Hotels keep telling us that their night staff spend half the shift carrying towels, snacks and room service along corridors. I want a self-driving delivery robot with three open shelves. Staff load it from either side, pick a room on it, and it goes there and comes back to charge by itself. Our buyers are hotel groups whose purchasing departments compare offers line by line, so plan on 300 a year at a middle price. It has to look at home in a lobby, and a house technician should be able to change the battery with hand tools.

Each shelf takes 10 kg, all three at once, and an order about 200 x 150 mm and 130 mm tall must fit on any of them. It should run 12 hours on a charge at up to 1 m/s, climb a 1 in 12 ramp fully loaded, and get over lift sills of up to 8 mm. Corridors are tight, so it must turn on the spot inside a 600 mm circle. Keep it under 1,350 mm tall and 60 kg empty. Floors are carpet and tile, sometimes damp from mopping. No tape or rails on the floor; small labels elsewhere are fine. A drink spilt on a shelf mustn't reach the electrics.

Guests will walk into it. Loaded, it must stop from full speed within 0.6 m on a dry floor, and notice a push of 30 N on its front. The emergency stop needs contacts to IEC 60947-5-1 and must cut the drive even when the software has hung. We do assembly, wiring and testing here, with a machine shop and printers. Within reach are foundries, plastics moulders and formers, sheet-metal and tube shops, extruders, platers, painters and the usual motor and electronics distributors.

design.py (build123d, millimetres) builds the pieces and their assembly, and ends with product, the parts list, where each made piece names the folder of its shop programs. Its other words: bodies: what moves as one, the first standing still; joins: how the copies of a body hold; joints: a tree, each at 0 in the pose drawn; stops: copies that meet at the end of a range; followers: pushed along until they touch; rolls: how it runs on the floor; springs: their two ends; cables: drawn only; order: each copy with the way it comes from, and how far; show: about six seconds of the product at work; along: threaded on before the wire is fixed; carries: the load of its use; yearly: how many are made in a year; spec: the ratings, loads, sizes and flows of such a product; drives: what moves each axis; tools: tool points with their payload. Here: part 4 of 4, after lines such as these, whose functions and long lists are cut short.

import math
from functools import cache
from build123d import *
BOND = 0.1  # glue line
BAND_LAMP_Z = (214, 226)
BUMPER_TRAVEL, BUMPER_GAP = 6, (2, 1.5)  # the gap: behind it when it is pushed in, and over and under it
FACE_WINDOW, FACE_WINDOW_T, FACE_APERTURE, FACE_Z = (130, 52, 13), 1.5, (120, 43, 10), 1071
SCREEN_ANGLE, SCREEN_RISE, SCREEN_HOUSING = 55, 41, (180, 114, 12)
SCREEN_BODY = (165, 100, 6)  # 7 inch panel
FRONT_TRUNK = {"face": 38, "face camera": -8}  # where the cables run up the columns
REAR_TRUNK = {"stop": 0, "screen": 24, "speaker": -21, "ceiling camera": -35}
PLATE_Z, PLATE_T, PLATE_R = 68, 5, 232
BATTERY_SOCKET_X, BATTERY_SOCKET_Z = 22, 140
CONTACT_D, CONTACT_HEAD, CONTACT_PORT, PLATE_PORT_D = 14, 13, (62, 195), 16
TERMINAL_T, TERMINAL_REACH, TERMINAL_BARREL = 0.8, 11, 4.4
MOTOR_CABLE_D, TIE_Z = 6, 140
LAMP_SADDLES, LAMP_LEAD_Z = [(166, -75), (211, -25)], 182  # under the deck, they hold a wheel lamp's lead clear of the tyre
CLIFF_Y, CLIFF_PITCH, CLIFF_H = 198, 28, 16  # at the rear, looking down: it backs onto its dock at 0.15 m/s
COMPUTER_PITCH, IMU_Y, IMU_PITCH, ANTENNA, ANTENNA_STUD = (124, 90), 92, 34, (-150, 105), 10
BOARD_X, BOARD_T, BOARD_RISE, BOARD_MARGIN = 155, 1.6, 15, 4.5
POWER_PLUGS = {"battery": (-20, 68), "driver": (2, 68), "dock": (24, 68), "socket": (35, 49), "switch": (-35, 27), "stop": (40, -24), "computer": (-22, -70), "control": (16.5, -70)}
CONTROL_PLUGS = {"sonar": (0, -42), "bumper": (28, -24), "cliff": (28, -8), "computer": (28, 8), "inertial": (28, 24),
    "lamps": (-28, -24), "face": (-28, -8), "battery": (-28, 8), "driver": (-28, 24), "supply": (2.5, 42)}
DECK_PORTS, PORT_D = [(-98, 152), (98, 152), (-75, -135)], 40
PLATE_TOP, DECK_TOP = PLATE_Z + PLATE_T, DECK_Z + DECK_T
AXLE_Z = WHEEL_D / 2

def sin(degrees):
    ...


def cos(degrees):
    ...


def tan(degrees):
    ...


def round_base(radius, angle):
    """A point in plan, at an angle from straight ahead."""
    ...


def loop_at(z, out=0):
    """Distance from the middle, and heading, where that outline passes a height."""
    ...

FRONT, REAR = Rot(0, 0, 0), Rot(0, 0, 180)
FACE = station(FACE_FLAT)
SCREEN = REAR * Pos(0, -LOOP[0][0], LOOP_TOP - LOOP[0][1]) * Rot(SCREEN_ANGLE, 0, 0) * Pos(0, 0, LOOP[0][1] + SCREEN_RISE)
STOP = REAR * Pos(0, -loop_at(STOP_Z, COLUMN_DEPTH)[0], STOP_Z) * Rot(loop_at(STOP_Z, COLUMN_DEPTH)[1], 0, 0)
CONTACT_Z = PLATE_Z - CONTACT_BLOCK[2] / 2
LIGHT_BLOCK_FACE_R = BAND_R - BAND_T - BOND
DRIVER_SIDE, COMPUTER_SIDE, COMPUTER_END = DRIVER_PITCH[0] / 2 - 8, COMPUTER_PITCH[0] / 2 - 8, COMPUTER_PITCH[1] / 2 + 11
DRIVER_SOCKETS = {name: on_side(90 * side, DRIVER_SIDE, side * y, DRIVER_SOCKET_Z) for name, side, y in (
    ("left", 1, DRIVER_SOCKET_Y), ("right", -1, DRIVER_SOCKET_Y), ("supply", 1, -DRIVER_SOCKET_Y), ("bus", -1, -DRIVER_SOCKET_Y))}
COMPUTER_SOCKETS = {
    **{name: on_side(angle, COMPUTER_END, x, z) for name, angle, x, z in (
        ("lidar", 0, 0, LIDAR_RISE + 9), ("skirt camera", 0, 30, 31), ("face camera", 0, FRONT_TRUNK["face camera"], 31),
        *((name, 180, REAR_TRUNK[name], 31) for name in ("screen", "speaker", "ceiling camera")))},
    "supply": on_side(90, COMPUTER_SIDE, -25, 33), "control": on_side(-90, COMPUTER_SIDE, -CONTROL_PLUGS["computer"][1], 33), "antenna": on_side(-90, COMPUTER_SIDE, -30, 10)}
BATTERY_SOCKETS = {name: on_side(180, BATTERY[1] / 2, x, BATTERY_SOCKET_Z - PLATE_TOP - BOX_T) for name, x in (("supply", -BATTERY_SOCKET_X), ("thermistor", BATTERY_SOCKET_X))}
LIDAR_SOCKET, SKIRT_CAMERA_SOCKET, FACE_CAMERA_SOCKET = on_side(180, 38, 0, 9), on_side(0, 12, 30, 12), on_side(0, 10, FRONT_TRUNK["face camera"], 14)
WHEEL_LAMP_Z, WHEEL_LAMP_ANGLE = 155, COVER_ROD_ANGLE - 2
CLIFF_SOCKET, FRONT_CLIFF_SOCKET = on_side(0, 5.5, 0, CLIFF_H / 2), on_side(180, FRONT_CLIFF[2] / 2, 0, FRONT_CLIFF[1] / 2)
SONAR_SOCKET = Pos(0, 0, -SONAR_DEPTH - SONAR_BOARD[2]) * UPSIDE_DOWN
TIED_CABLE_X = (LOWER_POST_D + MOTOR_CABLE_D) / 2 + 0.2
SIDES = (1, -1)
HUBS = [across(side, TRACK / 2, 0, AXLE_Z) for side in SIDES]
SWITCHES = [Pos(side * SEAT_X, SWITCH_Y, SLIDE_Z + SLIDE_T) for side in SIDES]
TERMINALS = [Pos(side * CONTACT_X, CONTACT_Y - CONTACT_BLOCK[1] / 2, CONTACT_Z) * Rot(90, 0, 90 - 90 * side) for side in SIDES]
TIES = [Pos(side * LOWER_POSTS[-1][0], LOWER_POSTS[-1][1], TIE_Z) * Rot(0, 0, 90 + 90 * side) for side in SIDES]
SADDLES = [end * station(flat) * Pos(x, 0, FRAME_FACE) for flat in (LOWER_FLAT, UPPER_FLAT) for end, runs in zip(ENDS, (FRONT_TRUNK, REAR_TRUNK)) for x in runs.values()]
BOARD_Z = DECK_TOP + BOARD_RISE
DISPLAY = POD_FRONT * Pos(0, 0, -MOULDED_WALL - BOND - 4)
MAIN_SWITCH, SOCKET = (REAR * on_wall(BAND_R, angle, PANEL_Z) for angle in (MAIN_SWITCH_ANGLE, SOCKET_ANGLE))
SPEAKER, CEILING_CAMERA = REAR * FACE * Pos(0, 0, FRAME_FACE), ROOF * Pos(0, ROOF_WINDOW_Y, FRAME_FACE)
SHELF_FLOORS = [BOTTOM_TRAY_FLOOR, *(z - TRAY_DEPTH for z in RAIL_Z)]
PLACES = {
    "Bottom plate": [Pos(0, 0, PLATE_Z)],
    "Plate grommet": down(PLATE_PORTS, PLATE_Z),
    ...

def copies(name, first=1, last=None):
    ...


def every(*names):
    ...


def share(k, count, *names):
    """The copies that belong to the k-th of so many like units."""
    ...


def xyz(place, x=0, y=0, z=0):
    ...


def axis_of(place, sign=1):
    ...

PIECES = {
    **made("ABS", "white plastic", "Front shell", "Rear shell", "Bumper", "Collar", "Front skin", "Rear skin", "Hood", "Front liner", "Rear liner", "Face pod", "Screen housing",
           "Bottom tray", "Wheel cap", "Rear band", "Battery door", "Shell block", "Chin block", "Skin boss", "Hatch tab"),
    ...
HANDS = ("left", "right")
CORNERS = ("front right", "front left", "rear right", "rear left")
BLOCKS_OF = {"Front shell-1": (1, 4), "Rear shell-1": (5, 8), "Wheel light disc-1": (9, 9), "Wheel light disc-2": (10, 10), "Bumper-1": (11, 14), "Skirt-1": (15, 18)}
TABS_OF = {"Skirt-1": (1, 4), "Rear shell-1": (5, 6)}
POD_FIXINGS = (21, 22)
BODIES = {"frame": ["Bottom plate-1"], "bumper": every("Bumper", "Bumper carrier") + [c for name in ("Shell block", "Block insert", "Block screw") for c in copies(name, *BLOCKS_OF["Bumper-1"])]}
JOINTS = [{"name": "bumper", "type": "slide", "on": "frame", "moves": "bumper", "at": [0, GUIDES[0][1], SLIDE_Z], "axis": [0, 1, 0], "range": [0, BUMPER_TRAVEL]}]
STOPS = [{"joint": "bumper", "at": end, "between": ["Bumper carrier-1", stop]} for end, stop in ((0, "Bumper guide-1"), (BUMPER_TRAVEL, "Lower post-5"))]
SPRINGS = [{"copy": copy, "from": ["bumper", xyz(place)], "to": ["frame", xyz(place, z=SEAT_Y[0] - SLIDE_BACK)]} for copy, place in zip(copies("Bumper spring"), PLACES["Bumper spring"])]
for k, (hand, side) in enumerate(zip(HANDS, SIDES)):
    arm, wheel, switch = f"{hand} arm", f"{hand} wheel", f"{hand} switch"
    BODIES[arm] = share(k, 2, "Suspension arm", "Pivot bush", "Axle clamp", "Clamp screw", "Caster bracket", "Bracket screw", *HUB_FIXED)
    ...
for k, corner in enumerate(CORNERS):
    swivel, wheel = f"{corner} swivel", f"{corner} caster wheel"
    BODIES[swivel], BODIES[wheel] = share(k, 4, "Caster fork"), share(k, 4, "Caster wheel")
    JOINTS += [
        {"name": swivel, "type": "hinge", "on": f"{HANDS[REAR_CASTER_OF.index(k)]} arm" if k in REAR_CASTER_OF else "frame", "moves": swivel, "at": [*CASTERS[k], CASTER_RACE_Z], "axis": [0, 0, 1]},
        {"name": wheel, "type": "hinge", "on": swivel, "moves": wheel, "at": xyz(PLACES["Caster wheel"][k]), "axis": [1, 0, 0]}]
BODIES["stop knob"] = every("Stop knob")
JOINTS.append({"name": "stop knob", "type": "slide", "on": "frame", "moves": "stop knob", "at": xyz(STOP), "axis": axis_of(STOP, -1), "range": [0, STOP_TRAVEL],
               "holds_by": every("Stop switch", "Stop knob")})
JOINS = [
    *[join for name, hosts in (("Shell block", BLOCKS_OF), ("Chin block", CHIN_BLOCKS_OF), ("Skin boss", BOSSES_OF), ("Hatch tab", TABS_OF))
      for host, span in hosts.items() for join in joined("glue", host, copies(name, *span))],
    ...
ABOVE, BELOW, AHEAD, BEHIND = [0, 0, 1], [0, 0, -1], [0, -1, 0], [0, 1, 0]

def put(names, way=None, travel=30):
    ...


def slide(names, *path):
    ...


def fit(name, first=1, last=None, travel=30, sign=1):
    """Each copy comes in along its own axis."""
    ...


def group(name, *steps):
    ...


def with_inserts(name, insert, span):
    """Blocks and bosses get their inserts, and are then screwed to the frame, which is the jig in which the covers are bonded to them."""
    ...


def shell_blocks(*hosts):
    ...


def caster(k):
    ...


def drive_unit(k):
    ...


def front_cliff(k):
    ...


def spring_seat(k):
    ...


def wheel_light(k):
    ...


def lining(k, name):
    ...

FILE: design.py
def shelf(k, carrier):
    """It enters 30 above or below its place, where the loop is wider, and is then drawn onto its spacers."""
    name = f"shelf {k + 1}"
    rails = share(k, 2, "Guard rail")
    return [*group(name, put([carrier]), put(rails[:1], [1, 0, 0], 200), put(rails[1:], [-1, 0, 0], 200)),
            *slide([f"@{name}"], [0, 0, 30 * SIDES[k]], [400, 0, 0]), *fit("Shelf screw", 4 * k + 1, 4 * k + 4)]


def tray(level):
    """Tray and mat come in from the side."""
    return [step for name in (every("Bottom tray", "Tray")[level], every("Bottom mat", "Mat")[level]) for step in slide([name], [0, 0, 36], [400, 0, 0])]


ORDER = [
    *put(["Bottom plate-1"]), *put(copies("Plate grommet"), ABOVE),
    *put(copies("Bridge spacer"), ABOVE), *put(["Caster bridge-1"], ABOVE), *fit("Bridge screw"),
    *group("dock contacts", put(["Contact block-1"]), fit("Contact sleeve"), fit("Dock contact"), fit("Ring terminal"), fit("Contact screw")), *put(["@dock contacts"], BELOW), *fit("Contact block screw"),
    *put(copies("Cliff sensor"), BELOW), *fit("Cliff sensor screw"), *put(copies("Chin block"), BELOW), *fit("Chin screw"),
    *put(copies("Guide rod", 1, 2), ABOVE), *fit("Rod screw", 1, 2), *put(copies("Rebound stop"), ABOVE, 130),
    *drive_unit(0), *drive_unit(1), *fit("Clevis screw"), *put(copies("Bump stop"), ABOVE, 75),
    *put(every("Bumper guide", "Seat standoff"), ABOVE), *fit("Slide foot screw"),
    *put(["Bumper carrier-1"], ABOVE), *put(copies("Guide washer"), ABOVE), *put(copies("Bumper spring"), BEHIND, 12), *spring_seat(0), *spring_seat(1), *fit("Slide top screw"),
    *put(["Battery box-1"], ABOVE), *put(["Battery lid-1"], ABOVE), *fit("Battery screw", 1, 4),
    *put(copies("Lower post"), ABOVE, 130), *fit("Post screw", 1, 6), *[step for k in range(4) for step in caster(k)],
    {"put": copies("Cable tie"), "in_place": "tied"},
    *group("deck", put(["Deck-1"]), put(copies("Board standoff"), BELOW), put(copies("Grommet"), ABOVE), put(copies("Upper post"), ABOVE), fit("Post screw", 7, 10),
        put(copies("Lidar spacer"), ABOVE), put(every("Lidar", "Antenna"), ABOVE), fit("Lidar screw"), fit("Antenna nut"), put(copies("Guide rod", 3, 6), BELOW), fit("Rod screw", 5, 8),
        shell_blocks("Front shell-1", "Wheel light disc-2"), fit("Wire saddle", len(SADDLES) + 1)),
    *put(["@deck"], ABOVE, 130), *fit("Post screw", 11, 16), *fit("Rod screw", 3, 4),
    *put(every("Power board", "Control board", "Computer", "Inertial unit", "Motor driver"), ABOVE),
    *fit("Board screw"), *fit("Computer screw"), *fit("Inertial unit screw"), *fit("Driver screw with thread lock"),
    *wheel_light(0), *wheel_light(1),
    *group("front shell", put(["Front shell-1"]), fit("Chin window", sign=-1), fit("Sonar", sign=-1)), *put(["@front shell"], AHEAD, 280),
    # The bumper's blocks are bonded on a spare carrier. Their screws are driven through the deck
    *group("bumper", put(["Bumper-1"]), with_inserts("Shell block", "Block insert", BLOCKS_OF["Bumper-1"])), *put(["@bumper"], AHEAD, 180), *fit("Block screw", *BLOCKS_OF["Bumper-1"], 90),
    *front_cliff(0), *front_cliff(1), *fit("Cliff bracket screw"),
    *group("rear shell", put(["Rear shell-1"]), fit("Hatch tab", *TABS_OF["Rear shell-1"], sign=-1), fit("Hatch insert", *TABS_OF["Rear shell-1"], travel=8)), *put(["@rear shell"], BEHIND, 280),
    *group("light band", put(["Light band window-1"]), put(["Band lamp-1"], ABOVE)), *put(["@light band"], ABOVE),
    *group("rear band", put(["Rear band-1"]), fit("Main switch"), fit("Charging socket"), fit("Socket nut")), *put(["@rear band"], ABOVE),
    *group("skirt camera", put(["Skirt camera bracket-1"]), fit("Skirt camera"), fit("Camera screw", 1, 2)), *put(["@skirt camera"], AHEAD), *fit("Skirt bracket screw"),
    # The base's harness is plugged here, while the deck is open. The skirt's blocks are bonded on pins through its drilled holes
    *group("skirt", put(["Skirt-1"]), fit("Skirt side window"), fit("Skirt middle window"), with_inserts("Shell block", "Block insert", BLOCKS_OF["Skirt-1"]),
        fit("Hatch tab", *TABS_OF["Skirt-1"], sign=-1), fit("Hatch insert", *TABS_OF["Skirt-1"], travel=8)),
    *put(["@skirt"], ABOVE, 260), *put(["Collar-1"], ABOVE),
    *group("upper frame", put(["Neck plate-1"]), fit("Neck grommet"), fit("Tray buffer"), put(copies("Upright"), ABOVE), fit("Foot screw"),
        fit("Shelf cross plate", sign=-1), fit("Face cross plate", sign=-1), fit("Top plate", sign=-1), fit("Frame screw"), fit("Wire saddle", 1, len(SADDLES)),
        group("face camera", put(["Face camera bracket-1"]), fit("Face camera"), fit("Camera screw", 3, 4)), put(["@face camera"], axis_of(FACE), 40),
        fit("Speaker"), fit("Ceiling camera"), fit("Fitting screw")),
    *put(["@upper frame"], ABOVE, 60), *fit("Post screw", 17, 20), *fit("Neck screw"),
    *tray(0), *lining(0, "Front liner"), *lining(1, "Rear liner"), *with_inserts("Skin boss", "Skin insert", (1, POD_FIXINGS[0] - 1)), *fit("Skin screw", 1, POD_FIXINGS[0] - 1),
    *put(["Front skin-1"], AHEAD, 130),
    *group("rear skin", put(["Rear skin-1"]), put(every("Stop switch", "Stop knob"), axis_of(STOP)), fit("Stop switch nut")), *put(["@rear skin"], BEHIND, 130),
    *group("hood", put(["Hood-1"]), fit("Roof window"), fit("Screen housing"), fit("Touch screen")), *put(["@hood"], ABOVE, 160),
    *group("face", put(["Face pod-1"]), fit("Face window"), put(every("Face display", "Eye"), BEHIND, 60),
        fit("Skin insert", *POD_FIXINGS, travel=8), fit("Pod spacer")), *put(["@face"], axis_of(FACE), 70), *fit("Skin screw", *POD_FIXINGS),
    *shelf(0, "Lower shelf carrier-1"), *shelf(1, "Upper shelf carrier-1"), *tray(1), *tray(2),
    # The columns' leads are plugged through the hatch. The battery goes in last, through its door, and comes out the same way
    *put(["Battery-1"], BEHIND, 340), *group("battery stop", put(["Battery stop-1"]), put(["Battery pad-1"], AHEAD)), *slide(["@battery stop"], [0, 3, 3], [0, 90, 0]),
    *fit("Battery screw", 5, 6, 12), *put(every("Hatch", "Battery door"), BEHIND), *fit("Hatch screw"),
]

# Wiring


def cable(d, *corners, colour="black", ends_on="frame"):
    """Straight runs, with bends of three diameters and a little more. Its last bend belongs to the body that it ends on."""
    corners = [Vector(corner) for corner in corners]
    ways = [(b - a).normalized() for a, b in zip(corners, corners[1:])]
    through = [(corners[0], ways[0])]
    for corner, before, after in zip(corners[1:], ways, ways[1:]):
        lead = 3.4 * d * tan(before.get_angle(after) / 2)
        through += [(corner - before * lead, before), (corner + after * lead, after)] if lead > 2 else [(corner, (before + after).normalized())]
    through.append((corners[-1], ways[-1]))
    return {"d": d, "finish": f"{colour} rubber", "through": [
        [ends_on if k >= len(through) - 3 else "frame", [round(v, 1) for v in point], [round(v, 3) for v in way]] for k, (point, way) in enumerate(through)]}


def power(plug, z, aside=0):
    """From a plug of the power board, up to a height."""
    x, y = POWER_PLUGS[plug]
    return [(BOARD_X + x + aside, y, level) for level in (BOARD_Z + BOARD_T, z)]


def control(plug, z, dx=0, dy=0):
    x, y = CONTROL_PLUGS[plug]
    return [(x - BOARD_X + dx, y + dy, level) for level in (BOARD_Z + BOARD_T, z)]


def port(number, high, low, angle, radius=10):
    """Down through a grommet of the deck."""
    x, y = DECK_PORTS[number]
    return [(x + radius * cos(angle), y + radius * sin(angle), z) for z in (high, low)]


def trunk(end, x, top):
    """Through the neck and up a column, between its uprights."""
    bundled = x / 3.2
    neck = [(bundled, -85, 440), (bundled, -98, 488), (bundled, -128, 504)]
    return [xyz(end, *point) for point in neck + [(x if z > 600 else bundled, -loop_at(z, 16)[0], z) for z in (530, 565, 610, 680, 810, 930, 1000, 1080, 1125, 1160) if z <= top]]


def plugged(name, socket, reach, k=0):
    """From a socket of a bought unit, straight out."""
    return [xyz(PLACES[name][k] * socket, z=z) for z in (0, reach)]


def computer_port(name, reach=24):
    return plugged("Computer", COMPUTER_SOCKETS[name], reach)


def motor_lead(k):
    """Down through the deck, along a rear post, and in a slack loop into the axle."""
    (x, y), side = DECK_PORTS[1 - k], SIDES[k]
    return [*plugged("Motor driver", DRIVER_SOCKETS[HANDS[k]], abs(x) - DRIVER_SIDE - 6), (x - 6 * side, y, 172), xyz(TIES[k], TIED_CABLE_X, z=32), xyz(TIES[k], TIED_CABLE_X, z=-32),
            (side * 84, 44, 112), (side * 84, 0, AXLE_Z), xyz(HUBS[k])]

# Rails. 48 V: battery, 17.5 Ah, 15 A fuse and main switch on the power board. Dock contacts and charging socket feed it through diodes, 3 A.
#   The rail feeds the motor driver, 15 A a channel, and that each hub motor by one cable with three phases, Hall sensors and encoder.
#   12 V, 3 A, from the power board: computer, touch screen, relay coils, and the lamps, which the control board switches.
#   5 V, 1 A, from the power board: control board, sonar, three cliff sensors, inertial unit and face display.
#   5 V, 2 A, from the computer's USB ports: lidar, both depth cameras and the ceiling camera. The computer also drives the speaker.
#   The control board reads, at its own 3.3 V, the bumper switches, the stop button's loop, the battery's and the motor rail's volts and the battery's
#   thermistor, and commands the driver over CAN. Before each start it closes each DC relay alone, and so finds a welded contact.
CABLES = [
    cable(6, *power("battery", 262), *port(1, 262, BATTERY_SOCKET_Z, 0, 8), (72, 208, BATTERY_SOCKET_Z), *plugged("Battery", BATTERY_SOCKETS["supply"], 38)[::-1], colour="red"),
    cable(6, *power("driver", 246), (142, 118, 240), *plugged("Motor driver", DRIVER_SOCKETS["supply"], 45)[::-1], colour="red"),
    *[cable(MOTOR_CABLE_D, *motor_lead(k), ends_on=f"{hand} arm") for k, hand in enumerate(HANDS)],
    *[cable(3, *power("dock", 232, 2 * side), *port(1, 232, 180, 90 - 20 * side, 12), *[(side * CONTACT_PORT[0], CONTACT_PORT[1], z) for z in (175, CONTACT_Z)],
        xyz(terminal, TERMINAL_REACH, z=TERMINAL_BARREL / 2), colour=colour) for side, terminal, colour in zip(SIDES, TERMINALS, ("red", "black"))],
    cable(4, *power("socket", 250), (180, 110, 250), (70, 196, 246), xyz(SOCKET, z=-40), xyz(SOCKET, z=-15)),
    cable(6, *power("switch", 275), (112, 120, 275), xyz(MAIN_SWITCH, y=45, z=-55), xyz(MAIN_SWITCH, z=-55), xyz(MAIN_SWITCH, z=-27), colour="red"),
    cable(4, *power("computer", 252), (105, -35, 252), *computer_port("supply", 30)[::-1]),
    cable(5, *power("control", 282), *control("supply", 282)[::-1], colour="grey"),
    cable(4, *power("stop", 280), (0, 50, 330), *trunk(REAR, REAR_TRUNK["stop"], 930), xyz(STOP, y=-10, z=-16), colour="yellow"),
    cable(3, *control("driver", 240), (-135, 75, 240), *plugged("Motor driver", DRIVER_SOCKETS["bus"], 45)[::-1], colour="grey"),
    cable(3, *control("battery", 250), *port(0, 250, BATTERY_SOCKET_Z, 180), (-72, 208, BATTERY_SOCKET_Z), *plugged("Battery", BATTERY_SOCKETS["thermistor"], 38)[::-1], colour="grey"),
    cable(3, *control("computer", 232), computer_port("control")[0], colour="grey"),
    cable(3, *control("inertial", 244), (-60, 63, 244), (0, IMU_Y, 244), (0, IMU_Y, DECK_TOP + 14), colour="grey"),
    cable(3, *control("sonar", 232), *port(2, 232, 178, 270), *plugged("Sonar", SONAR_SOCKET, 24)[::-1], colour="grey"),
    *[cable(2.5, *control("bumper", 244, dy=2 * side), (-112, -100, 244), *port(2, 244, 165, 60 - 20 * side), xyz(place, y=24, z=44),
        xyz(place, y=24, z=6), xyz(place, y=10, z=6), colour="grey") for side, place in zip(SIDES, SWITCHES)],
    *[cable(2.5, *control("cliff", 250, dy=3 * side), *[(x, -108, 250) for x in (-100, 120)[: 1 + side]], *plugged("Front cliff sensor", FRONT_CLIFF_SOCKET, 30, k)[::-1], colour="grey")
      for k, side in enumerate(SIDES)],
    cable(2.5, *control("cliff", 256), *port(0, 256, 170, 90), *[(-CONTACT_PORT[0] + 3, CONTACT_PORT[1] - 2, z) for z in (150, PLATE_Z - CLIFF_H / 2)],
        *plugged("Cliff sensor", CLIFF_SOCKET, 14)[::-1], colour="grey"),
    *[cable(2, *control("lamps", 256, dy=3 * side), *port(2, 256, LAMP_LEAD_Z, 130 - 15 * side, 12), *[(side * x, y, LAMP_LEAD_Z) for x, y in ((110, -110), *LAMP_SADDLES)],
        *[(side * x, 0, z) for x, z in ((226, LAMP_LEAD_Z), (226, WHEEL_LAMP_Z), (LIGHT_BLOCK_FACE_R - 2, WHEEL_LAMP_Z))], colour="green") for side in SIDES],
    cable(2, *control("lamps", 236), *[(*round_base(r, -100), z) for r, z in ((212, 236), (222, sum(BAND_LAMP_Z) / 2), (LIGHT_BLOCK_FACE_R - 3, sum(BAND_LAMP_Z) / 2))], colour="blue"),
    cable(3, *control("face", 280), (17, -45, 330), *trunk(FRONT, FRONT_TRUNK["face"], 930), *[(41, -loop_at(z, 16)[0], z) for z in (1000, 1050)],
        xyz(DISPLAY, 41, 1050 - FACE_Z), colour="grey"),
    cable(4, computer_port("lidar")[0], plugged("Lidar", LIDAR_SOCKET, 0)[0]),
    cable(4, *computer_port("skirt camera"), (30, -80, 330), *plugged("Skirt camera", SKIRT_CAMERA_SOCKET, 38)[::-1]),
    cable(4, *computer_port("face camera"), *trunk(FRONT, FRONT_TRUNK["face camera"], 930), (FRONT_TRUNK["face camera"], -loop_at(985, 16)[0], 985),
        *plugged("Face camera", FACE_CAMERA_SOCKET, 12)[::-1]),
    cable(4, *computer_port("screen"), *trunk(REAR, REAR_TRUNK["screen"], 1080),
        xyz(SCREEN, 6, -30, 9 - SCREEN_RISE), xyz(SCREEN, z=13 - SCREEN_RISE), xyz(SCREEN, z=BOND - SCREEN_BODY[2])),
    cable(3, *computer_port("speaker"), *trunk(REAR, REAR_TRUNK["speaker"], 1000), xyz(SPEAKER, -20, -20, 10), xyz(SPEAKER, -8.5, -8.5, 10)),
    cable(4, *computer_port("ceiling camera"), *trunk(REAR, REAR_TRUNK["ceiling camera"], 1160), xyz(CEILING_CAMERA, 0, 55, 8), xyz(CEILING_CAMERA, 0, 16, 8)),
    cable(2, *computer_port("antenna", 45), (-125, 75, 209), (ANTENNA[0] + 4, ANTENNA[1] - 4.5, 209)),
]

product = {
    "name": "Keenon PEANUT hotel delivery robot",
    "yearly": 300,
    "pieces": PIECES,
    "bodies": BODIES,
    "joins": JOINS,
    "joints": JOINTS,
    "stops": STOPS,
    "springs": SPRINGS,
    "followers": [{"joint": f"{hand} switch", "between": [f"Switch plunger-{k + 1}", "Bumper carrier-1"], "toward": -1} for k, hand in enumerate(HANDS)],
    "drives": [{"joint": f"{hand} wheel", "by": share(k, 2, "Hub stator", "Hub rotor"), "rated": 4, "peak": 10, "speed": 700} for k, hand in enumerate(HANDS)],
    "rolls": {"along": AHEAD, "wheels": [
        *[[f"{hand} wheel", f"Tyre-{k + 1}"] for k, hand in enumerate(HANDS)], *[[f"{corner} caster wheel", f"Caster wheel-{k + 1}"] for k, corner in enumerate(CORNERS)]]},
    "tools": [{"on": tray, "at": [0, 0, z], "payload_kg": 10} for tray, z in zip(every("Bottom tray", "Tray"), SHELF_FLOORS)],
    "carries": [{"on": [tray], "newtons": 100} for tray in every("Bottom tray", "Tray")],
    "cables": CABLES,
    "order": ORDER,
    "show": [
        {"light": True, "seconds": 0.5},
        {"move": {"roll": 900}, "seconds": 2.5},
        {"move": {"bumper": BUMPER_TRAVEL}, "seconds": 0.4},
        {"move": {"bumper": 0, **{f"{corner} swivel": 180 for corner in CORNERS}}, "seconds": 0.8},
        {"move": {"roll": 0}, "seconds": 2}],
    "spec": {"size": [496, 506, 1200], "grams": 50000, "volts": 48, "watts": 45, "run_hours": 12},  # power and hours are estimates
}
